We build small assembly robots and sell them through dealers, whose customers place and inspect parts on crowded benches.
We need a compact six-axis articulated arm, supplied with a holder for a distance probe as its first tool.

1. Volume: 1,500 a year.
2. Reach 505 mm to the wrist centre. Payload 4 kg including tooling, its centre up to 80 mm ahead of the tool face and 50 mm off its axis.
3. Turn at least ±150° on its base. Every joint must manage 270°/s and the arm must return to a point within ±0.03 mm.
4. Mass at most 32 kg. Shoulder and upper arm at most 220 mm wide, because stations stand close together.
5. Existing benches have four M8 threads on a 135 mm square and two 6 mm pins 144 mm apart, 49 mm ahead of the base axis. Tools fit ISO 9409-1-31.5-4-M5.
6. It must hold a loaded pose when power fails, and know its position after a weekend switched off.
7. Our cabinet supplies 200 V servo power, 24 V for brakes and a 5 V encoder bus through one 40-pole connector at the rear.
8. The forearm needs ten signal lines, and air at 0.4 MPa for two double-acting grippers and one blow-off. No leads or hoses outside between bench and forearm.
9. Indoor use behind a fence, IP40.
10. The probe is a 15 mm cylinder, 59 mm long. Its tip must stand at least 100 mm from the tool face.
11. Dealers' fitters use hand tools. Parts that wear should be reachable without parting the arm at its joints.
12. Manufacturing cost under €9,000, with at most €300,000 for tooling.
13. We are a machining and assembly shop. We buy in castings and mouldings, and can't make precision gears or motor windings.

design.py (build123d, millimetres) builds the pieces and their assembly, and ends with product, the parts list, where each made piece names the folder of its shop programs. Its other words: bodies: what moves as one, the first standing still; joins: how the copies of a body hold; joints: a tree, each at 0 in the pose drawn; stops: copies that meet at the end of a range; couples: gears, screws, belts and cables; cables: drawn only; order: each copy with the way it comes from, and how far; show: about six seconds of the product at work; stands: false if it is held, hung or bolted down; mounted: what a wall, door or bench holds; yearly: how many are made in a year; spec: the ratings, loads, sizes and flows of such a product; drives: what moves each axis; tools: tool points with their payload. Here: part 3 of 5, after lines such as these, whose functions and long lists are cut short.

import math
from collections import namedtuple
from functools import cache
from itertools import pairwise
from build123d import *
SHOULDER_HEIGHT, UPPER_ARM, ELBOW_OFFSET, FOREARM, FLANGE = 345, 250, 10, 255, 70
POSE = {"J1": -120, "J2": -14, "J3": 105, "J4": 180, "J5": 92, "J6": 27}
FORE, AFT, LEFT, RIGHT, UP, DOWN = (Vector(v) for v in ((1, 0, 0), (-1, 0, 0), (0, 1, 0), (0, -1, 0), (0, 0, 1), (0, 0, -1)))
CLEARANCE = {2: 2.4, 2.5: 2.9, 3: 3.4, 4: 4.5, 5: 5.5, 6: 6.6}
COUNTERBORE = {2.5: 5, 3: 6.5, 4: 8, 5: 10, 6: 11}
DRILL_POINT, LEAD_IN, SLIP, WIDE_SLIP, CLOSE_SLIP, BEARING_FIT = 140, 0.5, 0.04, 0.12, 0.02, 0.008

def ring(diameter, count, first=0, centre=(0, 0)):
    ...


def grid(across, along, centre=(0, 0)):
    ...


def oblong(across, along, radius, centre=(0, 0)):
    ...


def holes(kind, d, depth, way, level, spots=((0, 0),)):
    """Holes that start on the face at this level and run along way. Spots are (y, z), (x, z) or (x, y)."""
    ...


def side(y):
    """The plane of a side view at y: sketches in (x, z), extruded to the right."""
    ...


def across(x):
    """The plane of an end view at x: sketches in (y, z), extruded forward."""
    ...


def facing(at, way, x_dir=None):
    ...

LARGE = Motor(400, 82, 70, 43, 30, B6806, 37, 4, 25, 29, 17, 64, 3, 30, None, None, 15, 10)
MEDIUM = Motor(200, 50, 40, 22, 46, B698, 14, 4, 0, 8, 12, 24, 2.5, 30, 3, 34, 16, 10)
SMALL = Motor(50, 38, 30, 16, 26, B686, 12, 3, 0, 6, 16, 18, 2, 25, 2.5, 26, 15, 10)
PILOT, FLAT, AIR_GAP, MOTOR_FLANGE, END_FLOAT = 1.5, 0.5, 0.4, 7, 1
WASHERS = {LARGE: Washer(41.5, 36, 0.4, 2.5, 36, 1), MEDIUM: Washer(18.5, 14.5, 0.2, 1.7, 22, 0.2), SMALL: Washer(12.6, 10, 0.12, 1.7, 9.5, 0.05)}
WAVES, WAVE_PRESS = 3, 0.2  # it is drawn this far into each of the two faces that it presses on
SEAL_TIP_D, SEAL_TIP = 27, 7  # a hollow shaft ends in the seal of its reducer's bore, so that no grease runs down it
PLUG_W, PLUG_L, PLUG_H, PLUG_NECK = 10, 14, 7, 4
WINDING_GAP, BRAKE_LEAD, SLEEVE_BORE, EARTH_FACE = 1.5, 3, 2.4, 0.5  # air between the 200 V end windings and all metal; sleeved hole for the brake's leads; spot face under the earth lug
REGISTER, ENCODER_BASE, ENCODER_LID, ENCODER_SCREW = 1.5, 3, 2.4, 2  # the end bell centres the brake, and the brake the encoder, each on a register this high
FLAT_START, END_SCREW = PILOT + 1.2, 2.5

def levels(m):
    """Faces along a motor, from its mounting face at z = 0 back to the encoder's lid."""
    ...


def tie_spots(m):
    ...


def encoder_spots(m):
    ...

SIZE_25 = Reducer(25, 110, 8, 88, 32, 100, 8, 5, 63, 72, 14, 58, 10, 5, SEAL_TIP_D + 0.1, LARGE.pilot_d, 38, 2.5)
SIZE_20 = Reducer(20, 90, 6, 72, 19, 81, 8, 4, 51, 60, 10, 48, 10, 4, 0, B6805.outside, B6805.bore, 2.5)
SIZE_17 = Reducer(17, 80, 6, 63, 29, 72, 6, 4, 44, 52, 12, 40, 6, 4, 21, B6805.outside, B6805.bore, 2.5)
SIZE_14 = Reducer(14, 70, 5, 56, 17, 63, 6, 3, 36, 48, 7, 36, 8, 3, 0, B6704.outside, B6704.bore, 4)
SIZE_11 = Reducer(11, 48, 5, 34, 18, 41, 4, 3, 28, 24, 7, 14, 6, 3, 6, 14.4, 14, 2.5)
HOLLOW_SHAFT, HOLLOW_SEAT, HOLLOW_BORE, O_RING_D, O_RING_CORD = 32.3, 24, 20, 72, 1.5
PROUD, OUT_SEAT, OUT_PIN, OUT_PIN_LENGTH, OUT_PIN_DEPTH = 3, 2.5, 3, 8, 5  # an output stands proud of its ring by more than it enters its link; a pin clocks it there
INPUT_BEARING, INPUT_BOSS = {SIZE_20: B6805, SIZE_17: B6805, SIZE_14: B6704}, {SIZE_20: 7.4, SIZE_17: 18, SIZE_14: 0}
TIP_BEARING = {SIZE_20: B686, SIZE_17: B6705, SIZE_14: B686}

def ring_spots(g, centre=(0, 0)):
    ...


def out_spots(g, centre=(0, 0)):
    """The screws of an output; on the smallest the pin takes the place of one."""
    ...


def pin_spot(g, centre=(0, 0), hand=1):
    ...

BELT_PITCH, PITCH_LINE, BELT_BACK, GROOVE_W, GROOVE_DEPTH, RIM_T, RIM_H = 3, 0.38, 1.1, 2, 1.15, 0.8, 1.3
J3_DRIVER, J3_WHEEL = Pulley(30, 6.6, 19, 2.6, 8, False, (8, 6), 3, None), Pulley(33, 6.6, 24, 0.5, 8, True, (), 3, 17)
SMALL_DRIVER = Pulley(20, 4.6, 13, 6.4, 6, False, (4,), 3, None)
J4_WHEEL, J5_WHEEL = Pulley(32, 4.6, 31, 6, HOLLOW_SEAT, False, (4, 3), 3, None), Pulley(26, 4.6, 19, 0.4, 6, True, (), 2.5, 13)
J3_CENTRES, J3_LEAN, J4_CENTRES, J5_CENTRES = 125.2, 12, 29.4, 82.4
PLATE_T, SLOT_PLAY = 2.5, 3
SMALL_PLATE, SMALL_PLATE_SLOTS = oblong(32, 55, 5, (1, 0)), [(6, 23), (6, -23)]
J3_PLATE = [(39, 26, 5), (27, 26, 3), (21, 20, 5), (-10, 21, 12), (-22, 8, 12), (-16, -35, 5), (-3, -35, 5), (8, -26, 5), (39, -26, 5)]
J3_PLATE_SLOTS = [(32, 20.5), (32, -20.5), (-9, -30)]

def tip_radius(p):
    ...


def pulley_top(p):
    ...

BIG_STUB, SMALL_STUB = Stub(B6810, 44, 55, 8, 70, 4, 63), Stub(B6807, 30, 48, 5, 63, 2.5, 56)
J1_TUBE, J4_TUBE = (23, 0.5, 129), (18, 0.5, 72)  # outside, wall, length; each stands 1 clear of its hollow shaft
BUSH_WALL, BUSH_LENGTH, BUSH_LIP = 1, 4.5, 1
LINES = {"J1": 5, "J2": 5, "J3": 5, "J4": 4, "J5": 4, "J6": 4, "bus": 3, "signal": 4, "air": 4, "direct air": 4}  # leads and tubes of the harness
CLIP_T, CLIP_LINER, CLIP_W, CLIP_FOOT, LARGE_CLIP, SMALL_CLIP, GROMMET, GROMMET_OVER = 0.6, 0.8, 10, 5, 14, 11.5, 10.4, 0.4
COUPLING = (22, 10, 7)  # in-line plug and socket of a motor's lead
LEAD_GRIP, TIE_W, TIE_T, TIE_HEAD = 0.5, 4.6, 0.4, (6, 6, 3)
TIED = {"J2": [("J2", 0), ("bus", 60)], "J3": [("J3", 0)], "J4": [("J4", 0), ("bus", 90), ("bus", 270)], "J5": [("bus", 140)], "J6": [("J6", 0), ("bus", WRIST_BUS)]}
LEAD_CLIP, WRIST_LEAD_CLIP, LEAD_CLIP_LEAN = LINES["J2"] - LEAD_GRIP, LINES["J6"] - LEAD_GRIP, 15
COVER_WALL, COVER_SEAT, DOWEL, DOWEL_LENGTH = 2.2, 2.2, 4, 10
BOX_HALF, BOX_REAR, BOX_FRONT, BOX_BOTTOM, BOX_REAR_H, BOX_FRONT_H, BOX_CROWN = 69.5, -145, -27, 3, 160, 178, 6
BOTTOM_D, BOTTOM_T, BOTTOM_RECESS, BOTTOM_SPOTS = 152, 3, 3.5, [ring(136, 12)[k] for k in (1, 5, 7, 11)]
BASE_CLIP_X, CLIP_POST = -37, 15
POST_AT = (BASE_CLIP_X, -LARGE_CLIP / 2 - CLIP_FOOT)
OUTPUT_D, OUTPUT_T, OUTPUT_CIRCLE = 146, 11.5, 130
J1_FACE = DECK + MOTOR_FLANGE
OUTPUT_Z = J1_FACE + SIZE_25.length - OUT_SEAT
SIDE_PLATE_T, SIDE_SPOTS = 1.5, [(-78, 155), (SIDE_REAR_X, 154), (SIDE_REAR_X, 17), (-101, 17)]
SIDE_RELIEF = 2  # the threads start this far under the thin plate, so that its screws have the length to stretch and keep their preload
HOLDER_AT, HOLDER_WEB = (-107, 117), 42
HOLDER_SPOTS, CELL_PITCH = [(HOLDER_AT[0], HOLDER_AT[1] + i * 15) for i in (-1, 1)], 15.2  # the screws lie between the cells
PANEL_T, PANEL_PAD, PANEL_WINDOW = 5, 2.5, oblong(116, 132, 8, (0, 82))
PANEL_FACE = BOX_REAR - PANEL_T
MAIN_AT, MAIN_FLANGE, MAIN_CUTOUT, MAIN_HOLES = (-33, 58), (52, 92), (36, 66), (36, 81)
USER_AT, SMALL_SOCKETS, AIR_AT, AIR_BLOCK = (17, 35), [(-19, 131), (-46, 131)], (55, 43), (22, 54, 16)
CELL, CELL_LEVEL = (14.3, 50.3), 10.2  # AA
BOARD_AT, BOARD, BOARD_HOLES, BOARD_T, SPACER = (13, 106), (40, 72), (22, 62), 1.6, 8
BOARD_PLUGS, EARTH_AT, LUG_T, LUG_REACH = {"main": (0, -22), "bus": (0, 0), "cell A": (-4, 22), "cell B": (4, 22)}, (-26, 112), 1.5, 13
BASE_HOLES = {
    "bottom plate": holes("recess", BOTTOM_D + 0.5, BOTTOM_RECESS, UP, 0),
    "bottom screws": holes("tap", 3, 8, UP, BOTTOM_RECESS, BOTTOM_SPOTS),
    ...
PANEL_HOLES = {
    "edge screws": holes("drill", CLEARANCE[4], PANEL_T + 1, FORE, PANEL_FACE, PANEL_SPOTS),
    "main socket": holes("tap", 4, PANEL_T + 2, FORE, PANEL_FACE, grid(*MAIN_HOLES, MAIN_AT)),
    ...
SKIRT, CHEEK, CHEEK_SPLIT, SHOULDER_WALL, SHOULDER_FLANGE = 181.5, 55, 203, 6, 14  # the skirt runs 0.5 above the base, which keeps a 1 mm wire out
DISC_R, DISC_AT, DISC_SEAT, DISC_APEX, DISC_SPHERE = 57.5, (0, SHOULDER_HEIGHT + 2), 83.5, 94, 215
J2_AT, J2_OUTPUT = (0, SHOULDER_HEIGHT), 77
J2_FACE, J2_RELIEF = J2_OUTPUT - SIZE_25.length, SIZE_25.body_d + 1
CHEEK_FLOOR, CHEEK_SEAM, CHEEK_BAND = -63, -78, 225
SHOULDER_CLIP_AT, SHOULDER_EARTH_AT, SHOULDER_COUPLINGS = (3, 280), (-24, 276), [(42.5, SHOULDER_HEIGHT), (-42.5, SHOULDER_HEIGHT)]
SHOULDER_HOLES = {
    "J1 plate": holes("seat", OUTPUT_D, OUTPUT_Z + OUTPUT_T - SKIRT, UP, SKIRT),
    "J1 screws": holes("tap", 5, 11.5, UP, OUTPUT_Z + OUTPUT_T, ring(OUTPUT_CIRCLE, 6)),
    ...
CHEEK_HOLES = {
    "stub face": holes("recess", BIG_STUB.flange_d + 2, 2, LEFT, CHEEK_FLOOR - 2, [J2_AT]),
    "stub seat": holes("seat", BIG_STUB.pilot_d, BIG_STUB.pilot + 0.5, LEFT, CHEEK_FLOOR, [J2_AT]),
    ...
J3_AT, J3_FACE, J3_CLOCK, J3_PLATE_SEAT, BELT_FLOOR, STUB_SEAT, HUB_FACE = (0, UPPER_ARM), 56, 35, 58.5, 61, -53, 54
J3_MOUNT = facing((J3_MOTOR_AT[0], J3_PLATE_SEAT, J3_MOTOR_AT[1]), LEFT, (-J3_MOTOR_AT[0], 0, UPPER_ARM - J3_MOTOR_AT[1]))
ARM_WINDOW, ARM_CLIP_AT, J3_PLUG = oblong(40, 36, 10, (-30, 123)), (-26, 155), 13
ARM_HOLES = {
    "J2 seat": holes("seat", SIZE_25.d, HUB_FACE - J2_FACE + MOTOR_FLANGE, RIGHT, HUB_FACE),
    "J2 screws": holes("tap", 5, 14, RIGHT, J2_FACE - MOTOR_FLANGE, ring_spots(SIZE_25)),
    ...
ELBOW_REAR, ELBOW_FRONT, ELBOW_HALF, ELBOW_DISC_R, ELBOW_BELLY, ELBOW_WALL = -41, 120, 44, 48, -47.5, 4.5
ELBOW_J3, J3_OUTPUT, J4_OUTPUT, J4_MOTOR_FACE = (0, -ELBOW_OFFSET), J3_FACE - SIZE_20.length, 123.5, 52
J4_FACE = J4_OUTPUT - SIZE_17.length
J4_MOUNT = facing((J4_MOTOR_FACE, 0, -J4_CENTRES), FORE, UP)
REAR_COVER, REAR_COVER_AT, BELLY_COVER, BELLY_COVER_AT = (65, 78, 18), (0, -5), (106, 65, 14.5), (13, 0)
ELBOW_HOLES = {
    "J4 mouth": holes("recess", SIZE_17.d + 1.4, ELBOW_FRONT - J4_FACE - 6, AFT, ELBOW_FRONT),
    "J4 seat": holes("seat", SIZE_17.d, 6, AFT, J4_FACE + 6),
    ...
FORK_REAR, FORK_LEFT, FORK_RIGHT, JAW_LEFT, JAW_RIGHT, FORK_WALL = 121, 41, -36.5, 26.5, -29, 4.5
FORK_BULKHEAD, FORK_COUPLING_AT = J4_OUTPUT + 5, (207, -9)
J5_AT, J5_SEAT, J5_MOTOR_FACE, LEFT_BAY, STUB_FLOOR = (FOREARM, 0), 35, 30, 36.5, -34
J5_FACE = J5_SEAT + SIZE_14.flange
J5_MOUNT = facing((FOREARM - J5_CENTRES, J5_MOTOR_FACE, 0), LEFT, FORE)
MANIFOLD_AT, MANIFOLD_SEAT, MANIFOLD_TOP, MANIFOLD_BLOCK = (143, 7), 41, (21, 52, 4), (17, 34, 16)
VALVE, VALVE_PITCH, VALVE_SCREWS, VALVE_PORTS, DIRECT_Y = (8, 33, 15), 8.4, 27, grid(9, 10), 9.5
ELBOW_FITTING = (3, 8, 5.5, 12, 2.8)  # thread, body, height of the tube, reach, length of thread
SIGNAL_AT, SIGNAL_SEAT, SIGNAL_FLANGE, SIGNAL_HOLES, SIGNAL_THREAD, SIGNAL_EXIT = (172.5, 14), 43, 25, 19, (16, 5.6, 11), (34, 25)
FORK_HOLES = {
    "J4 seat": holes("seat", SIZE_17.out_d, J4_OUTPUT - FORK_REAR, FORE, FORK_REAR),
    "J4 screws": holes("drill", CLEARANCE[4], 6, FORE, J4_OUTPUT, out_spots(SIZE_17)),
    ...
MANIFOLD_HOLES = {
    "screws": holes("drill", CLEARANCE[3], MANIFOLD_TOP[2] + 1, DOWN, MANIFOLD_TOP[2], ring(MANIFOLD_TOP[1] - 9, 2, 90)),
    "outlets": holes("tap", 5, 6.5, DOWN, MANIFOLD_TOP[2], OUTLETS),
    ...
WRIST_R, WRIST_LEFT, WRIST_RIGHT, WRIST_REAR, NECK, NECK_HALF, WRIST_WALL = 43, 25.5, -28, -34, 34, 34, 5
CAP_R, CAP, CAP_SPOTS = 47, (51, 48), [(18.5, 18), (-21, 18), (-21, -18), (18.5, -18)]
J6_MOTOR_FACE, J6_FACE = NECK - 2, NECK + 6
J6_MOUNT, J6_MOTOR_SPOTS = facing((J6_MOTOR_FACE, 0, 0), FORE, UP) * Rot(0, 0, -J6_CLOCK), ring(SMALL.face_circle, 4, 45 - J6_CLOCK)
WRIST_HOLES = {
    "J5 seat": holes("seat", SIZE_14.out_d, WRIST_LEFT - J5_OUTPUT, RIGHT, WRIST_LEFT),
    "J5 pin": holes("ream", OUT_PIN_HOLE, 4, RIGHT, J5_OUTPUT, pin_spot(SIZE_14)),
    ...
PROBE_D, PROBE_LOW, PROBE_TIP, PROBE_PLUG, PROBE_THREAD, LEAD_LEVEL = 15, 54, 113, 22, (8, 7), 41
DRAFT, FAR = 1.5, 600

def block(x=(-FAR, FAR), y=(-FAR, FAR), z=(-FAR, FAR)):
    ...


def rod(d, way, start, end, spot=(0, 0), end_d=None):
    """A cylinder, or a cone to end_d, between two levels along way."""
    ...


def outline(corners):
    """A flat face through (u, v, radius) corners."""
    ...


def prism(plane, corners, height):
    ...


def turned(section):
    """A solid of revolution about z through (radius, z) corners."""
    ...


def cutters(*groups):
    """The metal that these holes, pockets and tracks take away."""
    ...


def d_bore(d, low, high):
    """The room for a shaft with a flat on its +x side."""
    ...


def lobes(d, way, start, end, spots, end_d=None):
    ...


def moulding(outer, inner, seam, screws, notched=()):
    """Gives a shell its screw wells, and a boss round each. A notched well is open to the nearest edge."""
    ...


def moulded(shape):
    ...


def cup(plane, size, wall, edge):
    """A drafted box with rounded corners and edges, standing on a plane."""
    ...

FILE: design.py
@cache
def belly_cover_moulding():
    seam = Plane((*BELLY_COVER_AT, ELBOW_BELLY), x_dir=FORE, z_dir=DOWN)

    def shell(wall):  # its nose slopes away, to fold against the upper arm
        front, low = BELLY_COVER_AT[0] + BELLY_COVER[0] / 2, ELBOW_BELLY - BELLY_COVER[2] - 0.5 + wall
        nose = [(front + 8, ELBOW_BELLY - 1 + wall, 0), (front - 36, low, 70 - wall), (-FAR, low, 0), (-FAR, 0, 0), (front + 8, 0, 0)]
        return cup(seam, BELLY_COVER, wall, 6) & prism(side(50), nose, 100)
    return moulding(shell(0), shell(COVER_WALL), seam, ELBOW_HOLES["belly screws"].mouths)


def make_elbow_belly_cover():
    return moulded(belly_cover_moulding())


@cache
def wrist_cap_moulding():
    seam = Plane((WRIST_REAR, (WRIST_LEFT + WRIST_RIGHT) / 2, 0), x_dir=LEFT, z_dir=AFT)
    outer, inner = (cup(seam, (*CAP, 22), wall, 3) & rod(2 * (CAP_R - wall), LEFT, -50, 50) for wall in (0, 2))
    return moulding(outer, inner, seam, WRIST_HOLES["cap screws"].mouths)


def make_wrist_cap():
    return moulded(wrist_cap_moulding())


# ================================================================ motors
def ledge(m):
    """Inner radius and level of the step that the stator's stack lies on."""
    return m.stator_d / 2 - (2 if m.hollow else 1), levels(m).wall - 2 * WINDING_GAP


def housing_section(m):
    z, b, bore, (inner, step) = levels(m), m.bearing, m.stator_d / 2 + 0.02, ledge(m)
    flange = [] if m.face_screw else [(SIZE_25.d / 2 - WIDE_SLIP / 2, 0, LEAD_IN), (SIZE_25.d / 2 - WIDE_SLIP / 2, -MOTOR_FLANGE, LEAD_IN), (m.d / 2, -MOTOR_FLANGE)]
    return [(m.seal_d / 2 - 0.5, PILOT - m.seal_w), (m.seal_d / 2, PILOT - m.seal_w), (m.seal_d / 2, PILOT, 0.3), (m.pilot_d / 2 - SLIP / 2, PILOT, 0.3), (m.pilot_d / 2 - SLIP / 2, 0),
            *(flange or [(m.d / 2, 0, 0.3)]), (m.d / 2, z.rim, 0.3), (bore, z.rim, 0.3), (bore, step), (inner, step), (inner, z.wall),
            ((b.outside + SLIP) / 2, z.wall, 0.3), ((b.outside + SLIP) / 2, z.bearing), (m.seal_d / 2 - 0.5, z.bearing)]


def plug_level(m):
    return levels(m).spigot + PLUG_NECK / 2 + 1.5


def plug_rear(m):
    return plug_level(m) + 4 - PLUG_L


def housing_holes(m):
    z, earth = levels(m), [(0, -4.5 - (0 if m.face_screw else MOTOR_FLANGE))]
    face = holes("tap", m.face_screw, 1 - z.wall, DOWN, 0, ring(m.face_circle, 4, 45)) if m.face_screw else holes("drill", CLEARANCE[5], MOTOR_FLANGE + 1, DOWN, 0, ring_spots(SIZE_25))
    return {"face": face, "ties": holes("tap", m.tie, m.tie_length - (z.rim - z.brake) + 1, UP, z.rim, tie_spots(m)),
            "leads": holes("drill", PLUG_NECK, (m.d - m.stator_d) / 2 + 0.6, AFT, m.d / 2, [(0, plug_level(m))]),
            "earth face": holes("sink", COUNTERBORE[4], EARTH_FACE, AFT, m.d / 2, earth), "earth": holes("tap", 3, 4.3, AFT, m.d / 2 - EARTH_FACE, earth)}


@cache
def make_motor_housing(m):
    with BuildPart() as housing:
        add(turned(housing_section(m)))
        add(cutters(*housing_holes(m).values()), mode=Mode.SUBTRACT)
    return housing.part


def register_radius(m):
    return m.bearing.outside / 2 + REGISTER


def bell_section(m):
    z, b = levels(m), m.bearing
    floor, seat = z.spigot - b.width - END_FLOAT, (b.outside + CLOSE_SLIP) / 2  # the rear bearing floats against its wave washer, as the shaft grows with heat
    return [(m.seal_d / 2 - 0.5, floor), (seat, floor), (seat, z.spigot, 0.3), (m.stator_d / 2, z.spigot, 0.3),
            (m.stator_d / 2, z.rim), (m.d / 2, z.rim, 0.3), (m.d / 2, z.bell, 0.3),
            (register_radius(m) - CLOSE_SLIP / 2, z.bell), (register_radius(m) - CLOSE_SLIP / 2, z.bell - REGISTER, 0.3), (m.seal_d / 2 - 0.5, z.bell - REGISTER)]


def bell_holes(m):
    z = levels(m)
    return {"ties": holes("drill", m.tie + 0.2, z.rim - z.bell + 1, UP, z.bell, tie_spots(m)),
            "brake leads": holes("drill", BRAKE_LEAD, z.spigot - z.bell + 1, UP, z.bell, [(lead_way(m), 0)])}


@cache
def make_end_bell(m):
    with BuildPart() as bell:
        add(turned(bell_section(m)))
        add(cutters(*bell_holes(m).values()), mode=Mode.SUBTRACT)
    return bell.part


@cache
def make_wave_washer(m):
    """Its troughs press on the end bell's floor at z = 0, and its crests on the bearing's outer ring."""
    w, steps = WASHERS[m], 8 * WAVES
    rise = END_FLOAT + 2 * WAVE_PRESS - w.thickness
    heights = [rise * math.sin(math.pi * WAVES * k / steps) ** 2 - WAVE_PRESS for k in range(steps)]
    rims = [Edge.make_spline([Vector(*spot, z) for spot, z in zip(ring(d, steps), heights)], periodic=True, parameters=list(range(steps + 1))) for d in (w.inside, w.outside)]
    with BuildPart() as washer:
        add(Solid.extrude(Face.make_surface_from_curves(*rims), UP * w.thickness))
    return washer.part


@cache
def make_lead_sleeve(m):
    """Lines the end bell's hole for the brake's leads, and is set in it with silicone adhesive."""
    z, outside = levels(m), (BRAKE_LEAD - SLIP) / 2
    return turned([(SLEEVE_BORE / 2, z.bell), (outside, z.bell), (outside, z.spigot), (SLEEVE_BORE / 2, z.spigot)])


def lead_way(m):
    return m.stator_d / 2 - BRAKE_LEAD / 2 - 1


def journal_radius(b):
    return (b.bore + BEARING_FIT) / 2


def nose_radius(m):
    return (m.nose_d - CLOSE_SLIP) / 2


def rotor_seat(m):
    return m.bearing.bore + (3 if m.hollow or m is MEDIUM else 2)


def shaft_end(m):
    return levels(m).tail + 3


def shaft_section(m):
    z, b, inside = levels(m), m.bearing, m.hollow / 2
    seat, nose, tail = journal_radius(b), nose_radius(m), b.bore / 2 - 0.5
    tip = [(inside, m.nose + SEAL_TIP), (SEAL_TIP_D / 2, m.nose + SEAL_TIP, 0.3), (SEAL_TIP_D / 2, m.nose)] if m.hollow else [(0, m.nose)]
    return [*tip, (nose, m.nose, 0.3), (nose, PILOT + 1), (seat, PILOT + 0.2), (seat, z.wall), (rotor_seat(m) / 2, z.wall), (rotor_seat(m) / 2, z.spigot),
            (seat, z.spigot), (seat, z.bell + 1), (tail, z.bell + 0.2), (tail, shaft_end(m), 0.3), (inside, shaft_end(m))]


def shaft_flats(m):
    """(distance from the axis, from z, to z): one drives the pulley or wave generator, one the brake and encoder. Their ends are the stops for these hubs."""
    return [(m.nose_d / 2 - FLAT, FLAT_START, m.nose), (m.bearing.bore / 2 - 0.5 - FLAT, shaft_end(m), levels(m).bell - 1)]


END_THREAD = holes("tap", END_SCREW, 5, DOWN, SMALL.nose)  # draws the J6 wave generator onto its shaft's end


@cache
def make_motor_shaft(m):
    with BuildPart() as shaft:
        add(turned(shaft_section(m)))
        add([block(x=(x, FAR), z=(low, high)) for x, low, high in shaft_flats(m)], mode=Mode.SUBTRACT)
        if m is SMALL:
            add(cutters(END_THREAD), mode=Mode.SUBTRACT)
    return shaft.part


def stack_span(m):
    return levels(m).spigot + 5, ledge(m)[1]


@cache
def make_stator(m):
    (low, high), bore, head = stack_span(m), m.rotor_d / 2 + AIR_GAP, ledge(m)[0] - WINDING_GAP
    front, rear = levels(m).wall - WINDING_GAP, levels(m).spigot + WINDING_GAP
    return turned([(bore + 1, front, 0.5), (head, front, 0.5), (head, high), (m.stator_d / 2, high, 0.3), (m.stator_d / 2, low), (head, low), (head, rear, 1),
                   (bore + 1, rear, 1), (bore + 1, low), (bore, low), (bore, high), (bore + 1, high)])


@cache
def make_rotor(m):
    (low, high), bore = stack_span(m), rotor_seat(m) / 2 + 0.02
    return turned([(bore, high), (m.rotor_d / 2, high), (m.rotor_d / 2, low), (bore, low)])


def hub_radius(m):
    return m.bearing.bore / 2 + 2


def cavity_radius(m):
    return m.stator_d / 2 - 1


def notches(spots, width, low, high):
    """Slots for screw heads, open to the outside."""
    return [prism(Plane((x, y, low), x_dir=(x, y, 0), z_dir=UP), oblong(10 + width, width, width / 2 - 0.1, (5, 0)), high - low) for x, y in spots]


def disc(m, low, high, level, thickness):
    with BuildPart() as part:
        add(rod(2 * hub_radius(m), UP, low, high))
        add(rod(2 * cavity_radius(m) - 1, UP, level, level + thickness))
        add(d_bore(m.bearing.bore - 1 + SLIP, low, high), mode=Mode.SUBTRACT)
    return part.part


def encoder_threads(m):
    return holes("recess", ENCODER_SCREW, 4, UP, levels(m).brake, encoder_spots(m))


@cache
def make_brake(m):
    """Steel body, which the ties clamp to end bell and housing; its leads leave through its front face."""
    z, bore, seat = levels(m), hub_radius(m) + 0.5, register_radius(m)
    with BuildPart() as brake:
        add(turned([(bore, z.bell - REGISTER - 0.2), (seat, z.bell - REGISTER - 0.2), (seat, z.bell, 0.2), (m.d / 2, z.bell, 0.3), (m.d / 2, z.brake, 0.3),
                    (seat - CLOSE_SLIP / 2, z.brake), (seat - CLOSE_SLIP / 2, z.brake - REGISTER, 0.3), (bore, z.brake - REGISTER), (bore, z.brake + 2),
                    (cavity_radius(m), z.brake + 2), (cavity_radius(m), z.brake + 4.4), (bore, z.brake + 4.4)]))
        add(lobes(m.tie + 0.2, UP, -FAR, FAR, tie_spots(m)), mode=Mode.SUBTRACT)
        add(cutters(encoder_threads(m)), mode=Mode.SUBTRACT)
    return brake.part


@cache
def make_brake_disc(m):
    """The hub is fast on the shaft; the friction disc floats on the hub's spline, and is drawn as one with it"""
    z = levels(m)
    return disc(m, z.brake - 1, shaft_flats(m)[1][2], z.brake + 2.2, 2)


def encoder_socket(m):
    """Middle of the bus socket on the encoder's lid."""
    return Vector(-(m.hollow / 2 + 12 if m.hollow else 4), 0, levels(m).tail - 2)


@cache
def make_encoder(m):
    """Its metal base sits on the brake's register with two screws of its own, and clears the heads of the ties."""
    z, bore, seat = levels(m), hub_radius(m) + 0.5, register_radius(m)
    lid, base = bore if m.hollow else 0, z.brake - ENCODER_BASE
    with BuildPart() as encoder:
        add(turned([(bore, z.brake - REGISTER - 0.2), (seat, z.brake - REGISTER - 0.2), (seat, z.brake, 0.2), (m.d / 2, z.brake, 0.3), (m.d / 2, z.tail, 0.3), (lid, z.tail),
                    (lid, z.tail + ENCODER_LID), (cavity_radius(m), z.tail + ENCODER_LID), (cavity_radius(m), base), (bore, base)]))
        add(notches(tie_spots(m), HEADS["ISO4762"][m.tie] + 0.6, z.brake - m.tie - 0.5, z.brake), mode=Mode.SUBTRACT)
        add(notches(encoder_spots(m), HEADS["ISO4762"][ENCODER_SCREW] + 0.6, z.tail, base), mode=Mode.SUBTRACT)
        add(lobes(ENCODER_SCREW + 0.2, UP, base, z.brake, encoder_spots(m)), mode=Mode.SUBTRACT)
        with Locations(encoder_socket(m)):
            Box(9, 10, 4)
    return encoder.part


def make_shaft_cap():
    """Closes the J2 encoder's lid, so that the harness which bends over it can't touch the spinning shaft."""
    bore, tail = hub_radius(LARGE) + 0.5, levels(LARGE).tail
    return turned([(0, tail - 0.6), (bore + 1.5, tail - 0.6, 0.4), (bore + 1.5, tail), (bore, tail), (bore, tail + ENCODER_LID, 0.4), (bore - 1.5, tail + ENCODER_LID),
                   (bore - 1.5, tail + 1), (0, tail + 1)])


@cache
def make_encoder_disc(m):
    z = levels(m)
    return disc(m, z.tail + 3, z.brake - 1, z.tail + 3.5, 1)


@cache
def make_motor_plug(m):
    """Keyed six-pole plug for three phases, earth and the brake's two leads, drawn as one with its socket"""
    level = plug_level(m)
    with BuildPart() as plug:
        add(block((m.d / 2, m.d / 2 + PLUG_H), (-PLUG_W / 2, PLUG_W / 2), (plug_rear(m), plug_rear(m) + PLUG_L)))
        chamfer(plug.edges().filter_by(Axis.Z).group_by(Axis.X)[-1], 1.5)
        add(rod(PLUG_NECK - 0.1, FORE, m.stator_d / 2 + 0.5, m.d / 2, (0, level)))
    return plug.part


@cache
def make_lip_seal(m):
    bore, outside = journal_radius(m.bearing), m.seal_d / 2
    return turned([(bore, 0), (outside, 0), (outside, m.seal_w - 0.2), (outside - 0.9, m.seal_w - 0.2), (outside - 0.9, 1), (bore + 0.8, 1), (bore + 0.8, m.seal_w - 1), (bore, m.seal_w - 1)])


def race(b):
    return b.bore / 2 + 0.32 * (b.outside - b.bore) / 2


def ball_track(b, play):
    return Pos(0, 0, b.width / 2) * Solid.make_torus((b.bore + b.outside) / 4, 0.14 * (b.outside - b.bore) + play)


@cache
def make_inner_ring(b):
    with BuildPart() as inner:
        add(turned([(b.bore / 2, 0, 0.3), (race(b), 0), (race(b), b.width), (b.bore / 2, b.width, 0.3)]))
        add(ball_track(b, 0.05), mode=Mode.SUBTRACT)
    return inner.part


@cache
def make_outer_ring(b):
    """Drawn as one with its shields and with the balls, which run in the inner ring's groove"""
    with BuildPart() as outer:
        add(turned([(race(b) + 0.05, 0.3), (b.outside / 2 - 1, 0.3), (b.outside / 2 - 1, 0), (b.outside / 2, 0, 0.3), (b.outside / 2, b.width, 0.3), (b.outside / 2 - 1, b.width),
                    (b.outside / 2 - 1, b.width - 0.3), (race(b) + 0.05, b.width - 0.3)]))
        add(ball_track(b, 0))
    return outer.part


# ================================================================ reducers, along z from the input face
def roller_ridge(g, play):
    middle, r = g.length - (g.out_h + PROUD) / 2, g.out_d / 2 + play
    return [(r, middle - 1.5), (r + 1.5, middle), (r, middle + 1.5)]


def bolt_circle(g):
    return ring(g.circle, g.count, {SIZE_11: 0, SIZE_20: J3_CLOCK}.get(g, 180 / g.count))


J3_RING_THREADS = holes("recess", SIZE_20.screw, SIZE_20.flange, UP, 0, bolt_circle(SIZE_20))


@cache
def make_reducer_ring(g):
    """Circular spline and the outer ring of the crossed-roller bearing, with its seal."""
    step, end, cup = g.length - g.out_h, g.length - PROUD, g.cup_d / 2 + 0.2
    step += 0.3 if g.out_d < g.cup_d else -0.3
    with BuildPart() as part:
        add(turned([(g.mouth / 2, 0), (g.d / 2 - 0.01, 0, 0.3), (g.d / 2 - 0.01, g.flange, 0.3), (g.body_d / 2 - 0.01, g.flange), (g.body_d / 2 - 0.01, end, LEAD_IN),
                    (g.out_d / 2 + 0.1, end), *roller_ridge(g, 0.1)[::-1], (g.out_d / 2 + 0.1, step), (cup, step), (cup, g.wall), (g.mouth / 2, g.wall)]))
        if boss := INPUT_BOSS.get(g):
            add(turned([(g.mouth / 2, 0), (g.mouth / 2, -boss), (g.mouth / 2 + 2.5, -boss, LEAD_IN), (g.mouth / 2 + 2.5, 0)]))
        add(lobes(g.screw if g is SIZE_20 else CLEARANCE[g.screw], UP, 0, g.flange, bolt_circle(g)), mode=Mode.SUBTRACT)
        if g is SIZE_25:
            add(turned([(O_RING_D / 2 - 0.2, 0), (O_RING_D / 2 + 1.9, 0), (O_RING_D / 2 + 1.9, 1.2), (O_RING_D / 2 - 0.2, 1.2)]), mode=Mode.SUBTRACT)
    return part.part


def output_threads(g):
    return holes("recess", g.out_screw, g.out_h - 1, DOWN, g.length, out_spots(g))


def output_pin_hole(g):
    return holes("recess", OUT_PIN, OUT_PIN_DEPTH, DOWN, g.length, pin_spot(g))


def tip_level(g):
    return g.length - g.out_h - 0.6


@cache
def make_flexspline(g):
    """Flexspline cup and the inner ring of the crossed-roller bearing: the output."""
    step, cup = g.length - g.out_h, g.cup_d / 2
    with BuildPart() as part:
        add(turned([(cup - 0.6, g.wall + 0.5), (cup, g.wall + 0.5), (cup, step), (g.out_d / 2 - 0.01, step), *roller_ridge(g, -0.01), (g.out_d / 2 - 0.01, g.length, 0.3), (g.out_bore / 2, g.length),
                    (g.out_bore / 2, step - 0.6), (cup - 0.6, step - 0.6)]))
        add(cutters(output_threads(g), output_pin_hole(g)), mode=Mode.SUBTRACT)
        if tip := TIP_BEARING.get(g):
            add([rod(tip.outside, UP, 0, tip_level(g) + tip.width), rod(tip.bore + 3, UP, 0, tip_level(g) + tip.width + 0.5)], mode=Mode.SUBTRACT)
    return part.part


WHEEL_ON = {SIZE_20: J3_WHEEL, SIZE_14: J5_WHEEL}


def wheel_threads(g):
    p = WHEEL_ON[g]
    return holes("recess", p.screw, 2 * p.screw + 0.5, UP, -INPUT_BOSS[g], ring(p.screw_circle, 3))


def hub_end(g):
    return g.length - g.out_h - 1.2


J6_SHAFT_END = SMALL.nose - (J6_FACE - J6_MOTOR_FACE)


@cache
def make_wave_generator(g):
    """The oval cam in its thin bearing, drawn round, simplified

    At J1 and J2 its hub is centred by the shaft's ground nose, stops on the end of the flat and is set in retaining compound; at J6 a screw draws it onto the shaft's end.
    """
    end, start = hub_end(g), {SIZE_25: FLAT_START, SIZE_17: pulley_top(J4_WHEEL) - HOLLOW_SHAFT, SIZE_11: -4}.get(g, -INPUT_BOSS.get(g, 0))
    with BuildPart() as part:
        add(rod(g.cup_d - 1.4, UP, g.wall + 0.7, min(end, g.wall + 0.7 + g.size / 3)))
        add(rod(g.hub_d - CLOSE_SLIP, UP, start, end))
        if tip := TIP_BEARING.get(g):
            add(rod(tip.bore - CLOSE_SLIP, UP, end, tip_level(g) + tip.width))
        if g in WHEEL_ON:
            add(rod(WHEEL_ON[g].bore - CLOSE_SLIP, UP, start - 2.5, start))
            add(cutters(wheel_threads(g)), mode=Mode.SUBTRACT)
        elif g is SIZE_17:
            add(rod(HOLLOW_SEAT - CLOSE_SLIP, UP, -HOLLOW_SHAFT, start) & block(x=(-FAR, HOLLOW_SEAT / 2 - FLAT)))
            add(rod(HOLLOW_BORE, UP, -FAR, FAR), mode=Mode.SUBTRACT)
        elif g is SIZE_25:
            add(rod(LARGE.nose_d, UP, start, end) & block(x=(-FAR, shaft_flats(LARGE)[0][0] + SLIP)), mode=Mode.SUBTRACT)
        else:
            add([d_bore(SMALL.nose_d + SLIP, start, J6_SHAFT_END), rod(CLEARANCE[END_SCREW], UP, start, end)], mode=Mode.SUBTRACT)
    return part.part


def make_unit_bearing(b):
    """A sealed bearing inside a bought unit, drawn as one ring"""
    return turned([(b.bore / 2, 0, 0.2), (b.outside / 2, 0, 0.2), (b.outside / 2, b.width, 0.2), (b.bore / 2, b.width, 0.2)])


def make_o_ring(bore, cord):
    with BuildPart() as seal:
        Torus((bore + cord) / 2, cord / 2)
    return seal.part


# ================================================================ belt stages and pivots
def teeth_span(p):
    return (p.hub, p.hub + p.width) if p.rim_on_top else (p.hub + RIM_T, pulley_top(p))


def pulley_section(p):
    (low, high), tip, rim, hub = teeth_span(p), tip_radius(p), tip_radius(p) + RIM_H, p.hub_d / 2
    middle = [(tip, low), (tip, high), (rim, high), (rim, high + RIM_T)] if p.rim_on_top else [(rim, p.hub), (rim, low), (tip, low), (tip, high)]
    return [(p.bore / 2, 0, 0.3), (hub, 0), (hub, p.hub), *middle, (p.bore / 2, pulley_top(p), 0.3)]


def pulley_holes(p):
    if p.set_screws:
        radius, level = (p.hub_d / 2, p.hub / 2) if p.hub > p.screw + 1 else (tip_radius(p), sum(teeth_span(p)) / 2)
        return [holes("tap", p.screw, radius - p.bore / 2 + 1, way, radius, [(0, level)]) for way, _ in zip((AFT, RIGHT), p.set_screws)]
    top, spots = pulley_top(p), ring(p.screw_circle, 3)
    return [holes("sink", COUNTERBORE[p.screw], p.screw + 0.3, DOWN, top, spots), holes("drill", CLEARANCE[p.screw], top - p.screw + 0.5, DOWN, top - p.screw - 0.3, spots)]


@cache
def make_pulley(p):
    (low, high), root = teeth_span(p), tip_radius(p) - GROOVE_DEPTH + GROOVE_W / 2
    with BuildPart() as pulley:
        add(turned(pulley_section(p)))
        with BuildSketch(Plane.XY.offset(low)):
            with PolarLocations(root + 1, p.teeth):
                SlotCenterToCenter(2, GROOVE_W)
        extrude(amount=high - low, mode=Mode.SUBTRACT)
        add(cutters(*pulley_holes(p)), mode=Mode.SUBTRACT)
    return pulley.part


def make_belt(driver, wheel, centres, width):
    """Lies on the tips of both pulleys; its teeth are left off"""
    def loop(extra):
        small, large = tip_radius(driver) + extra, tip_radius(wheel) + extra
        sine = (large - small) / centres
        nx, ny = -sine, math.sqrt(1 - sine ** 2)
        with BuildSketch() as face:
            with BuildLine():
                ThreePointArc((small * nx, small * ny), (-small, 0), (small * nx, -small * ny))
                ThreePointArc((centres + large * nx, large * ny), (centres + large, 0), (centres + large * nx, -large * ny))
                for sign in (1, -1):
                    Line((small * nx, sign * small * ny), (centres + large * nx, sign * large * ny))
            make_face()
        return face.sketch
    with BuildPart() as belt:
        extrude(loop(BELT_BACK) - loop(0.02), amount=width, dir=UP)
    return belt.part


def motor_plate(corners, slots, m, turn=0):
    with BuildPart() as plate:
        with BuildSketch():
            add(outline(corners))
            Circle(m.pilot_d / 2 + 0.2, mode=Mode.SUBTRACT)
            with Locations(ring(m.face_circle, 4, 45 + turn)):
                Circle(CLEARANCE[m.face_screw] / 2, mode=Mode.SUBTRACT)
            with Locations(slots):  # the motor slides in these to tension its belt
                SlotCenterToCenter(SLOT_PLAY, CLEARANCE[4], mode=Mode.SUBTRACT)
        extrude(amount=PLATE_T)
    return plate.part


def make_j3_motor_plate():
    return motor_plate(J3_PLATE, J3_PLATE_SLOTS, MEDIUM, J3_PLUG)


def make_small_motor_plate():
    return motor_plate(SMALL_PLATE, SMALL_PLATE_SLOTS, SMALL)


def stub_section(s):
    """From the flange's seat at z = 0: pilot, shoulder and journal.

    The reducer opposite locates the link, so the bearing finds its place 0.5 off the shoulder and is bonded there.
    """
    b, tip, journal = s.bearing, s.pilot + 1 + s.bearing.width, (s.bearing.bore - CLOSE_SLIP) / 2
    return [(s.bore / 2, -s.flange, 1), (s.flange_d / 2, -s.flange, 0.3), (s.flange_d / 2, 0), (s.pilot_d / 2 - SLIP / 2, 0), (s.pilot_d / 2 - SLIP / 2, s.pilot, 0.3),
            (race(b) - 0.8, s.pilot), (race(b) - 0.8, s.pilot + 0.5), (journal, s.pilot + 0.5), (journal, tip, LEAD_IN), (s.bore / 2, tip, 1)]


def stub_holes(s):
    return holes("drill", CLEARANCE[3], s.flange + 1, UP, -s.flange, ring(s.circle, 4, 45))


@cache
def make_pivot(s):
    with BuildPart() as stub:
        add(turned(stub_section(s)))
        add(cutters(stub_holes(s)), mode=Mode.SUBTRACT)
    return stub.part


# ================================================================ bought fasteners and fittings
HEADS = {"ISO4762": {2: 3.8, 2.5: 4.5, 3: 5.5, 4: 7, 5: 8.5, 6: 10, 8: 13}, "ISO7380": {2.5: 4.7, 3: 5.7, 4: 7.6}, "ISO7045": {2.5: 5, 3: 5.6}, "ISO10642": {3: 6.72}, "ISO4026": {}}


@cache
def make_screw(standard, d, length):
    r, head = d / 2, HEADS[standard].get(d, d) / 2
    top = {"ISO4762": d, "ISO7380": 0.55 * d, "ISO7045": 0.8 * d}.get(standard, 0)
    crown = {"ISO4762": [(r, 0), (head, 0), (head, top, d / 10)], "ISO7380": [(r, 0), (head, 0), (head, 0.15 * top), (0.85 * head, 0.55 * top), (0.48 * head, top)],
             "ISO7045": [(r, 0), (head, 0), (head, 0.45 * top), (0.85 * head, 0.78 * top), (0.55 * head, top)], "ISO10642": [(r, r - head), (head, 0)], "ISO4026": [(r, 0)]}[standard]
    with BuildPart() as screw:
        add(turned([(0, -length), (r, -length, d / 8), *crown, (0, top)]))
        with BuildSketch(Plane.XY.offset(top)):
            if standard == "ISO7045":
                Rectangle(d * 0.9, d / 4)
                Rectangle(d / 4, d * 0.9)
            else:
                RegularPolygon(d * {"ISO4762": 0.41, "ISO4026": 0.25}.get(standard, 0.33), 6, major_radius=False)
        extrude(amount=-0.42 * d, mode=Mode.SUBTRACT)
    return screw.part


@cache
def make_dowel(d, length=DOWEL_LENGTH):
    return turned([(0, 0), (d / 2, 0, d / 10), (d / 2, length, d / 10), (0, length)])


def hexagon(across_flats, low, high):
    return prism(Plane.XY.offset(low), ring(across_flats / math.cos(math.pi / 6), 6), high - low)


def make_spacer():
    with BuildPart() as spacer:
        add(hexagon(4.5, 0, SPACER))
        add(rod(2.5, UP, -3.5, 0))
        add(rod(2.5, UP, SPACER - 6, SPACER), mode=Mode.SUBTRACT)
    return spacer.part


def make_clip_post():
    with BuildPart() as post:
        add(hexagon(5.5, 0, CLIP_POST))
        add(rod(3, UP, 0, CLIP_POST), mode=Mode.SUBTRACT)
    return post.part


def make_tube_bush(size):
    """Fits over a cable tube's end, which lies at z = 0, and hides its edge without narrowing its bore."""
    seat, bore = size[0] / 2 + SLIP / 2, size[0] / 2 - size[1]
    return turned([(seat, -BUSH_LENGTH), (seat + BUSH_WALL, -BUSH_LENGTH), (seat + BUSH_WALL, BUSH_LIP, 0.3), (bore, BUSH_LIP, 0.7), (bore, 0), (seat, 0)])


def make_grommet():
    """Split rubber plug in the front end of the J4 tube: it grips the harness, so that no twist or pull reaches the plugs in the forearm."""
    seat = J4_TUBE[0] / 2 - J4_TUBE[1] + GROMMET_OVER / 2
    return turned([(GROMMET / 2, -10, 1.5), (seat, -10, 0.8), (seat, 0), (seat + 1.5, 0), (seat + 1.5, BUSH_LIP, 0.3), (GROMMET / 2, BUSH_LIP, 0.8)])


def make_coupling():
    """Latched in-line plug and socket in a self-adhesive holder, on z = 0; its lead runs along x."""
    length, width, height = COUPLING
    with BuildPart() as coupling:
        Box(length, width, height, align=(Align.CENTER, Align.CENTER, Align.MIN))
        chamfer(coupling.edges().filter_by(Axis.X).group_by(Axis.Z)[-1], 1.5)
    return coupling.part

def make_main_socket():
    """Bulkhead housing with its pin insert and locking lever, on z = 0."""
    (w, h), height = MAIN_FLANGE, 26
    with BuildPart() as socket:
        add(prism(Plane.XY, oblong(w, h, 4), 5))
        add(prism(Plane.XY, oblong(w - 9, h - 19, 4), height))
        add(prism(Plane.XY.offset(9), oblong(w - 15, h - 25, 2), height), mode=Mode.SUBTRACT)
        add([prism(Plane.XY.offset(-16), oblong(MAIN_CUTOUT[0] - 2, MAIN_CUTOUT[1] - 2, 5), 16), prism(Plane.XY.offset(9), oblong(26, 56, 1), 9)])
        with BuildSketch(Plane.XY.offset(18)):
            with GridLocations(5, 5, 4, 10):
                Circle(1.1)
        extrude(amount=-5, mode=Mode.SUBTRACT)
        add(lobes(CLEARANCE[4], UP, -1, 6, grid(*MAIN_HOLES)), mode=Mode.SUBTRACT)
        lever = [(4, 12, 4), (36, 12, 4), (56, 38, 2), (50, 44, 2), (30, 30, 3), (4, 26, 3)]
        add([prism(across(x), lever, 2) for x in (w / 2 - 4.2, 2.2 - w / 2)] + [rod(6, FORE, 2.2 - w / 2, w / 2 - 2.2, (50, 38.5))])
        add([rod(8, FORE, sign * (w / 2 - 6), sign * (w / 2 - 1), (12, 19)) for sign in (1, -1)])
    return socket.part


def make_round_socket(thread, flange, barrel, height):
    with BuildPart() as socket:
        add(prism(Plane.XY, oblong(flange, flange, 3), 3))
        add([rod(barrel, UP, 0, height), rod(thread, UP, -PANEL_T - 5, 0)])
        add(rod(barrel - 4, UP, 5, height), mode=Mode.SUBTRACT)
    return socket.part


def make_dust_cap(barrel, height):
    grip = (barrel - 0.4) / 2
    skirt = height - min(9, height - 4)
    return turned([(0, height), (grip, height), (grip, skirt), (barrel / 2 + 2.5, skirt), (barrel / 2 + 2.5, height + 2.5, 1), (0, height + 2.5)])


def make_push_in(thread, body_d, height, length):
    """Push-in fitting for 4 mm tube."""
    with BuildPart() as fitting:
        add([hexagon(body_d, 0, height - 3), rod(body_d - 2, UP, 0, height), rod(thread, UP, -length, 0)])
        add([rod(4.1, UP, 1.5, height), rod(2.5 if thread < 8 else 4.1, UP, -length, height)], mode=Mode.SUBTRACT)
    return fitting.part


def make_elbow_fitting():
    """Swivel elbow for 4 mm tube, which leaves along x."""
    thread, body_d, level, reach, length = ELBOW_FITTING
    with BuildPart() as fitting:
        add([rod(thread, UP, -length, 0), hexagon(5.5, 0, level), rod(body_d, FORE, -body_d / 2, reach, (0, level))])
        add([rod(1.5, UP, -length, level), rod(2.5, FORE, -1, reach, (0, level)), rod(4.1, FORE, 3, reach, (0, level))], mode=Mode.SUBTRACT)
    return fitting.part


def clip_radius(bore):
    return bore / 2 + CLIP_LINER + CLIP_T


def make_harness_clip(bore):
    """P-clip with its rubber liner, on z = 0; the harness runs through it along y."""
    r = clip_radius(bore)
    with BuildPart() as clip:
        add([rod(2 * r, LEFT, -CLIP_W / 2, CLIP_W / 2, (0, r)), block((0, bore / 2 + CLIP_FOOT + 4), (-CLIP_W / 2, CLIP_W / 2), (0, 2 * CLIP_T))])
        add([rod(bore, LEFT, -CLIP_W, CLIP_W, (0, r)), rod(CLEARANCE[3], UP, -1, 3, (bore / 2 + CLIP_FOOT, 0))], mode=Mode.SUBTRACT)
    return clip.part


def lead_radius(axis, line):
    """How far from this motor's axis a tied lead lies."""
    return (DRIVES[axis].motor.d + LINES[line]) / 2


def make_lead_tie(axis):
    """Coated steel band round a motor's brake and the leads that lie on it; the plug is on the +x side."""
    big, humps = DRIVES[axis].motor.d / 2, []
    for line, angle in TIED[axis]:
        small, apart = (LINES[line] - LEAD_GRIP) / 2, lead_radius(axis, line) - LEAD_GRIP / 2
        humps.append((angle, math.degrees(math.acos((big - small) / apart)), small, apart))
    with BuildPart() as tie:
        for extra, mode in ((TIE_T, Mode.ADD), (0, Mode.SUBTRACT)):
            with BuildSketch():
                with BuildLine():
                    for (angle, slant, small, apart), (following, its_slant, *_) in zip(humps, [*humps[1:], humps[0]]):
                        over = [ring(2 * (small + extra), 1, angle + turn, ring(2 * apart, 1, angle)[0])[0] for turn in (-slant, 0, slant)]
                        bare = (following - its_slant - angle - slant) % 360
                        before, *after = (ring(2 * (big + extra), 1, angle + turn)[0] for turn in (-slant, slant, slant + bare / 2, slant + bare))
                        Line(before, over[0])
                        ThreePointArc(*over)
                        Line(over[-1], after[0])
                        ThreePointArc(*after)
                make_face()
            extrude(amount=TIE_W / 2, both=True, mode=mode)
        angle, slant, _, apart = humps[0]
        with Locations(Rot(0, 0, angle + slant) * Pos(big + TIE_T / 2, TIE_HEAD[0] / 2 + 1 - apart * math.sin(math.radians(slant)))):
            Box(TIE_HEAD[2], *TIE_HEAD[:2], align=(Align.MIN, Align.CENTER, Align.CENTER))
    return tie.part


def make_earth_lug(d=4, crank=0):
    """Its barrel is cranked up where the ring lies in a spot face."""
    with BuildPart() as lug:
        add([rod(d + 4 - 2 * crank, UP, 0, LUG_T), block((0, 8), (-1.5, 1.5), (crank, LUG_T)), block((6, LUG_REACH), (-1.8, 1.8), (crank, 3.6 + crank))])
        add(rod(CLEARANCE[d], UP, -1, 2), mode=Mode.SUBTRACT)
    return lug.part


def make_cell_holder():
    with BuildPart() as holder:
        Box(2 * CELL_PITCH + 2.6, 56, 13, align=(Align.CENTER, Align.CENTER, Align.MIN))
        add([rod(CELL[0] + 0.3, LEFT, -CELL[1] / 2, CELL[1] / 2, (sign * CELL_PITCH / 2, CELL_LEVEL + 0.15)) for sign in (1, -1)], mode=Mode.SUBTRACT)
        spots = [(HOLDER_AT[0] - x, z - HOLDER_AT[1]) for x, z in HOLDER_SPOTS]
        add(lobes(CLEARANCE[3], UP, 0, 5, spots), mode=Mode.SUBTRACT)
        add(lobes(6.8, UP, 2.8, FAR, spots), mode=Mode.SUBTRACT)
        add(cutters(holes("cone", 6.8, 0, DOWN, 2.8, spots)), mode=Mode.SUBTRACT)
    return holder.part


def make_cell():
    r, top = CELL[0] / 2, CELL[1]
    return turned([(0, 0), (r, 0, 0.4), (r, top - 1.2, 0.4), (2.55, top - 1.2), (2.55, top), (0, top)])


def make_valve():
    """Its gasket, ports and exhaust silencer are left off"""
    with BuildPart() as valve:
        Box(*VALVE, align=(Align.CENTER, Align.CENTER, Align.MAX))
        add(lobes(CLEARANCE[2], UP, -FAR, 0, [(1, VALVE_SCREWS / 2), (1, -VALVE_SCREWS / 2)]), mode=Mode.SUBTRACT)
    return valve.part


def make_signal_socket():
    thread, _, height = SIGNAL_THREAD
    with BuildPart() as socket:
        add([prism(Plane.XY, oblong(SIGNAL_FLANGE, SIGNAL_FLANGE, 3.3), 2.5), rod(thread - 0.5, UP, -9, 0), rod(thread, UP, 0, height)])
        add(lobes(CLEARANCE[2.5], UP, -1, 3, grid(SIGNAL_HOLES, SIGNAL_HOLES)), mode=Mode.SUBTRACT)
    return socket.part


def make_angled_plug():
    (thread, low, high), (reach, level) = SIGNAL_THREAD, SIGNAL_EXIT
    with BuildPart() as plug:
        add(turned([(0, low), (10, low, 0.8), (10, 16, 0.8), (8.5, 16), (8.5, level + 8, 2), (0, level + 8)]))
        add([rod(14, FORE, 0, 19, (0, level)), facing((19, 0, level), FORE, LEFT) * hexagon(14, 0, 11), rod(13, FORE, 30, reach, (0, level), 8)])
        add(rod(thread, UP, 0, high), mode=Mode.SUBTRACT)
    return plug.part


def make_probe():
    r, stub = PROBE_THREAD[0] / 2, PROBE_LOW - PROBE_THREAD[1]
    return turned([(0, stub), (r, stub), (r, PROBE_LOW), (PROBE_D / 2 - 0.01, PROBE_LOW), (PROBE_D / 2 - 0.01, PROBE_TIP, 0.8), (0, PROBE_TIP)])


def make_probe_plug():
    with BuildPart() as plug:
        add(turned([(0, PROBE_LOW - PROBE_PLUG), (5.5, PROBE_LOW - PROBE_PLUG, 2), (5.5, PROBE_LOW), (0, PROBE_LOW)]))
        add(rod(9, LEFT, 0, 9, (0, LEAD_LEVEL), 7))
        add(rod(PROBE_THREAD[0], UP, PROBE_LOW - PROBE_THREAD[1] - 1, PROBE_LOW), mode=Mode.SUBTRACT)
    return plug.part


# ================================================================ where everything stands
BASE = Location()
SHOULDER = Rot(0, 0, POSE["J1"])
ARM = SHOULDER * Pos(0, 0, SHOULDER_HEIGHT) * Rot(0, POSE["J2"], 0)
ELBOW = ARM * Pos(0, 0, UPPER_ARM) * Rot(0, POSE["J3"] - 90, 0) * Pos(0, 0, ELBOW_OFFSET)
FORK = ELBOW * Rot(POSE["J4"], 0, 0)
WRIST = FORK * Pos(FOREARM, 0, 0) * Rot(0, POSE["J5"], 0)
HAND = WRIST * Rot(POSE["J6"], 0, 0)
LINKS = {"base": BASE, "shoulder": SHOULDER, "upper arm": ARM, "elbow": ELBOW, "forearm": FORK, "wrist": WRIST, "flange": HAND}


def on_side(at, y, way):
    return facing((at[0], y, at[1]), way, FORE)


def on_end(x, at=(0, 0)):
    return facing((x, *at), FORE, LEFT)


def on_panel(at, height=0):
    return facing((PANEL_FACE - height, *at), AFT, RIGHT)


# One drive: the links that carry and follow it, and where its motor, its reducer's ring and its reducer's output stand
Drive = namedtuple("Drive", "motor reducer ratio carrier driven motor_at ring_at output_at")
DRIVES = {
    "J1": Drive(LARGE, SIZE_25, 80, "base", "shoulder", facing((0, 0, J1_FACE), UP, AFT), facing((0, 0, J1_FACE), UP, AFT), SHOULDER * Pos(0, 0, J1_FACE)),
    "J2": Drive(LARGE, SIZE_25, 100, "upper arm", "shoulder", ARM * facing((0, J2_FACE, 0), LEFT, UP), ARM * facing((0, J2_FACE, 0), LEFT, UP), SHOULDER * on_side(J2_AT, J2_FACE, LEFT)),
    "J3": Drive(MEDIUM, SIZE_20, 80, "upper arm", "elbow", ARM * J3_MOUNT * Rot(0, 0, J3_PLUG), ARM * on_side(J3_AT, J3_FACE, RIGHT), ELBOW * on_side(ELBOW_J3, J3_FACE, RIGHT)),
    "J4": Drive(SMALL, SIZE_17, 50, "elbow", "forearm", ELBOW * J4_MOUNT * Rot(0, 0, 180), ELBOW * on_end(J4_FACE), FORK * on_end(J4_FACE)),
    "J5": Drive(SMALL, SIZE_14, 80, "forearm", "wrist", FORK * J5_MOUNT * Rot(0, 0, 180), FORK * on_side(J5_AT, J5_FACE, RIGHT), WRIST * on_side((0, 0), J5_FACE, RIGHT)),
    "J6": Drive(SMALL, SIZE_11, 50, "wrist", "flange", WRIST * J6_MOUNT, WRIST * on_end(J6_FACE), HAND * on_end(J6_FACE)),
}
J1, J2, J3, J4, J5, J6 = DRIVES.values()
Stage = namedtuple("Stage", "driver wheel centres width plate_at driver_z belt_z wheel_at")
STAGES = {
    "J3": Stage(J3_DRIVER, J3_WHEEL, J3_CENTRES, 6, ARM * J3_MOUNT, 2, 5.7, J3.ring_at * Rot(180, 0, 0) * Pos(0, 0, INPUT_BOSS[SIZE_20])),
    "J4": Stage(SMALL_DRIVER, J4_WHEEL, J4_CENTRES, 4, ELBOW * J4_MOUNT, 3, 10.5, J4.ring_at * Pos(0, 0, pulley_top(J4_WHEEL) - HOLLOW_SHAFT) * Rot(180, 0, 0)),
    "J5": Stage(SMALL_DRIVER, J5_WHEEL, J5_CENTRES, 4, FORK * J5_MOUNT, 3.2, 10.7, J5.ring_at * Rot(180, 0, 0)),
}
PIVOTS = {"J2": SHOULDER * on_side(J2_AT, CHEEK_FLOOR, LEFT), "J3": ARM * on_side(J3_AT, STUB_SEAT, LEFT), "J5": FORK * on_side(J5_AT, STUB_FLOOR, LEFT)}
OUTPUT_PLATE_AT, BOTTOM_AT = SHOULDER * Pos(0, 0, OUTPUT_Z), Pos(0, 0, BOTTOM_RECESS - BOTTOM_T)
BOARD_SEAT, HOLDER_SEAT = on_end(BOX_REAR + SPACER, BOARD_AT), facing((HOLDER_AT[0], HOLDER_WEB, HOLDER_AT[1]), LEFT, AFT)
MANIFOLD, SIGNAL = FORK * Pos(*MANIFOLD_AT, MANIFOLD_SEAT), FORK * Pos(*SIGNAL_AT, SIGNAL_SEAT)
TOOL, POST = HAND * on_end(FLANGE), Pos(*POST_AT, BOTTOM_RECESS)
EARTHS = [on_end(BOX_REAR, EARTH_AT) * Rot(0, 0, 180), SHOULDER * on_side(SHOULDER_EARTH_AT, CHEEK_FLOOR - 1, RIGHT) * Rot(0, 0, 90)]
LARGE_CLIPS = [facing((BASE_CLIP_X, 0, BOTTOM_RECESS + CLIP_POST), UP, RIGHT), SHOULDER * on_side(SHOULDER_CLIP_AT, CHEEK_FLOOR - 1, RIGHT)]
J1_TUBE_AT, J4_TUBE_AT = OUTPUT_PLATE_AT * Pos(0, 0, OUTPUT_T + BUSH_LENGTH + 0.5 - J1_TUBE[2]), FORK * on_end(FORK_BULKHEAD - J4_TUBE[2])
COUPLINGS = {"J2": SHOULDER * on_side(SHOULDER_COUPLINGS[0], CHEEK_FLOOR - 1, RIGHT) * Rot(0, 0, 90), "J3": SHOULDER * on_side(SHOULDER_COUPLINGS[1], CHEEK_FLOOR - 1, RIGHT) * Rot(0, 0, 90),
             "J6": FORK * on_side(FORK_COUPLING_AT, FORK_RIGHT, RIGHT)}
DIRECT_INLET = MANIFOLD * facing(MANIFOLD_HOLES["direct inlet"].mouths[0], FORE, RIGHT)


def clip_under(frame, screw, level, bore, foot):
    """A clip whose foot points at this angle and lies under a screw."""
    return frame * on_side((screw.X, screw.Z), level, RIGHT) * Rot(0, 0, foot) * Pos(-bore / 2 - CLIP_FOOT, 0)


def some(group, *picks):
    return group._replace(mouths=[group.mouths[k] for k in picks])


# The leads' clips lie under the two upper screws of the J2 pivot and the lower rear one of the J5 pivot
CLIP_SCREWS, WRIST_CLIP_SCREW = some(CHEEK_HOLES["stub screws"], 0, 1), some(FORK_HOLES["stub screws"], 2)
LEAD_CLIPS = {"J2": clip_under(SHOULDER, CLIP_SCREWS.mouths[0], CHEEK_FLOOR - BIG_STUB.flange, LEAD_CLIP, 270 - LEAD_CLIP_LEAN),
              "J3": clip_under(SHOULDER, CLIP_SCREWS.mouths[1], CHEEK_FLOOR - BIG_STUB.flange, LEAD_CLIP, 270 + LEAD_CLIP_LEAN),
              "J6": clip_under(FORK, WRIST_CLIP_SCREW.mouths[0], STUB_FLOOR - SMALL_STUB.flange, WRIST_LEAD_CLIP, 225)}


def motors(m):
    return [drive.motor_at for drive in DRIVES.values() if drive.motor is m]


def bearing_seats(m):
    return [at * Pos(0, 0, z) for at in motors(m) for z in (levels(m).wall, levels(m).spigot - m.bearing.width)]


def washer_seats(m):
    return [at * Pos(0, 0, levels(m).spigot - m.bearing.width - END_FLOAT) for at in motors(m)]


def driver_at(axis):
    return DRIVES[axis].motor_at * Pos(0, 0, STAGES[axis].driver_z)


def belt_at(axis):
    return STAGES[axis].plate_at * Pos(0, 0, STAGES[axis].belt_z)


def journal(axis, stub):
    return PIVOTS[axis] * Pos(0, 0, stub.pilot + 1)


def earth_at(drive):
    return drive.motor_at * facing(housing_holes(drive.motor)["earth"].mouths[0], FORE, DOWN)


def tie_at(axis):
    return DRIVES[axis].motor_at * Pos(0, 0, plug_rear(DRIVES[axis].motor) - TIE_HEAD[1] / 2 - 0.5)


def tube_ends(at, size):
    return [at * Rot(180, 0, 0), at * Pos(0, 0, size[2])]


def seats(frame, group, grip):
    """Where screws or pins stand that enter these holes after passing through grip."""
    return [frame * facing(mouth - group.way * grip, -group.way) for mouth in group.mouths]


# ---------------------------------------------------------------- screws
SCREW_KINDS = {"ISO4762": "Cap screw", "ISO7380": "Button screw", "ISO7045": "Pan screw", "ISO10642": "Countersunk screw", "ISO4026": "Set screw"}
Screws = namedtuple("Screws", "standard d length body places")


def screws(standard, length, body, thread, grip, frame=None):
    return Screws(standard, thread.d, length, body, seats(LINKS[body] if frame is None else frame, thread, grip))


def output_screws(drive, length, grip, spots=None):
    g = drive.reducer
    return screws("ISO4762", length, drive.driven, holes("tap", g.out_screw, 0, DOWN, g.length, spots or out_spots(g)), grip, drive.output_at)


def face_screws(drive, standard, length, grip):
    return screws(standard, length, drive.carrier, housing_holes(drive.motor)["face"], grip, drive.motor_at)


def wheel_screws(axis, length):
    p = STAGES[axis].wheel
    return screws("ISO4762", length, f"{axis} input", wheel_threads(DRIVES[axis].reducer), pulley_top(p) - p.screw - 0.3, DRIVES[axis].ring_at)


def set_screw(thread, bore, length, body, frame):
    """Its tip bears on the shaft in this bore: on the flat if it comes from +x."""
    depth = abs(thread.mouths[0].dot(thread.way)) - bore / 2 + (FLAT if thread.way == AFT else CLOSE_SLIP / 2)
    return screws("ISO4026", length, body, thread, length - depth, frame)


def pulley_screw(p, body, frame, k=0):
    return set_screw(pulley_holes(p)[k], p.bore, p.set_screws[k], body, frame)


# Cap screws are of class 12.9. All but the covers' screws go in with thread locker; the faces that carry a joint's torque are left bare and degreased
SCREWS = {
    **{f"{axis} ties": screws("ISO4762", d.motor.tie_length, d.carrier, housing_holes(d.motor)["ties"], levels(d.motor).rim - levels(d.motor).brake, d.motor_at) for axis, d in DRIVES.items()},
    **{f"{axis} encoder": screws("ISO4762", 6, d.carrier, encoder_threads(d.motor), ENCODER_BASE, d.motor_at) for axis, d in DRIVES.items()},
    **{f"{axis} earth": screws("ISO7380", 5, d.carrier, housing_holes(d.motor)["earth"], LUG_T, d.motor_at) for axis, d in DRIVES.items()},
    "J1 ring": screws("ISO4762", 25, "base", BASE_HOLES["J1 screws"], MOTOR_FLANGE + SIZE_25.flange),
    "J1 output": output_screws(J1, 20, OUTPUT_T - OUT_SEAT),
    "shoulder": screws("ISO4762", 20, "shoulder", SHOULDER_HOLES["J1 screws"], OUTPUT_T),
    "bottom plate": screws("ISO10642", 10, "base", BASE_HOLES["bottom screws"], BOTTOM_T - 0.04),
    "clip post": screws("ISO10642", 8, "base", holes("tap", 3, 0, UP, 0), BOTTOM_T - 0.04, POST),
    "base clip": screws("ISO7045", 6, "base", holes("tap", 3, 0, DOWN, CLIP_POST), 2 * CLIP_T, POST),
    "stop bolt": screws("ISO4762", 12, "base", BASE_HOLES["stop bolt"], 0),
    "panel": screws("ISO7380", 12, "base", BASE_HOLES["panel screws"], PANEL_T),
    "main socket": screws("ISO4762", 10, "base", PANEL_HOLES["main socket"], 5),
    "air block": screws("ISO4762", 20, "base", PANEL_HOLES["air block"], AIR_BLOCK[2]),
    "earth": screws("ISO7380", 6, "base", PANEL_HOLES["earth"], LUG_T),
    "board": screws("ISO7045", 6, "base", holes("tap", 2.5, 0, DOWN, 0, grid(*BOARD_HOLES)), BOARD_T, BOARD_SEAT),
    "cell holder": screws("ISO10642", 8, "base", BASE_HOLES["holder screws"], 2.76),
    "battery plate": screws("ISO7045", 8, "base", BASE_HOLES["side screws"], SIDE_PLATE_T + SIDE_RELIEF),
    "J2 ring": screws("ISO4762", 25, "upper arm", ARM_HOLES["J2 screws"], MOTOR_FLANGE + SIZE_25.flange),
    "J2 output": output_screws(J2, 16, DISC_SEAT - J2_OUTPUT),
    "shoulder cheek": screws("ISO4762", 20, "shoulder", SHOULDER_HOLES["cheek bolts"], -CHEEK - CHEEK_FLOOR),
    "J2 pivot": screws("ISO4762", 10, "shoulder", some(CHEEK_HOLES["stub screws"], 2, 3), BIG_STUB.flange),
    "lead clips": screws("ISO4762", 12, "shoulder", CLIP_SCREWS, BIG_STUB.flange + 2 * CLIP_T),
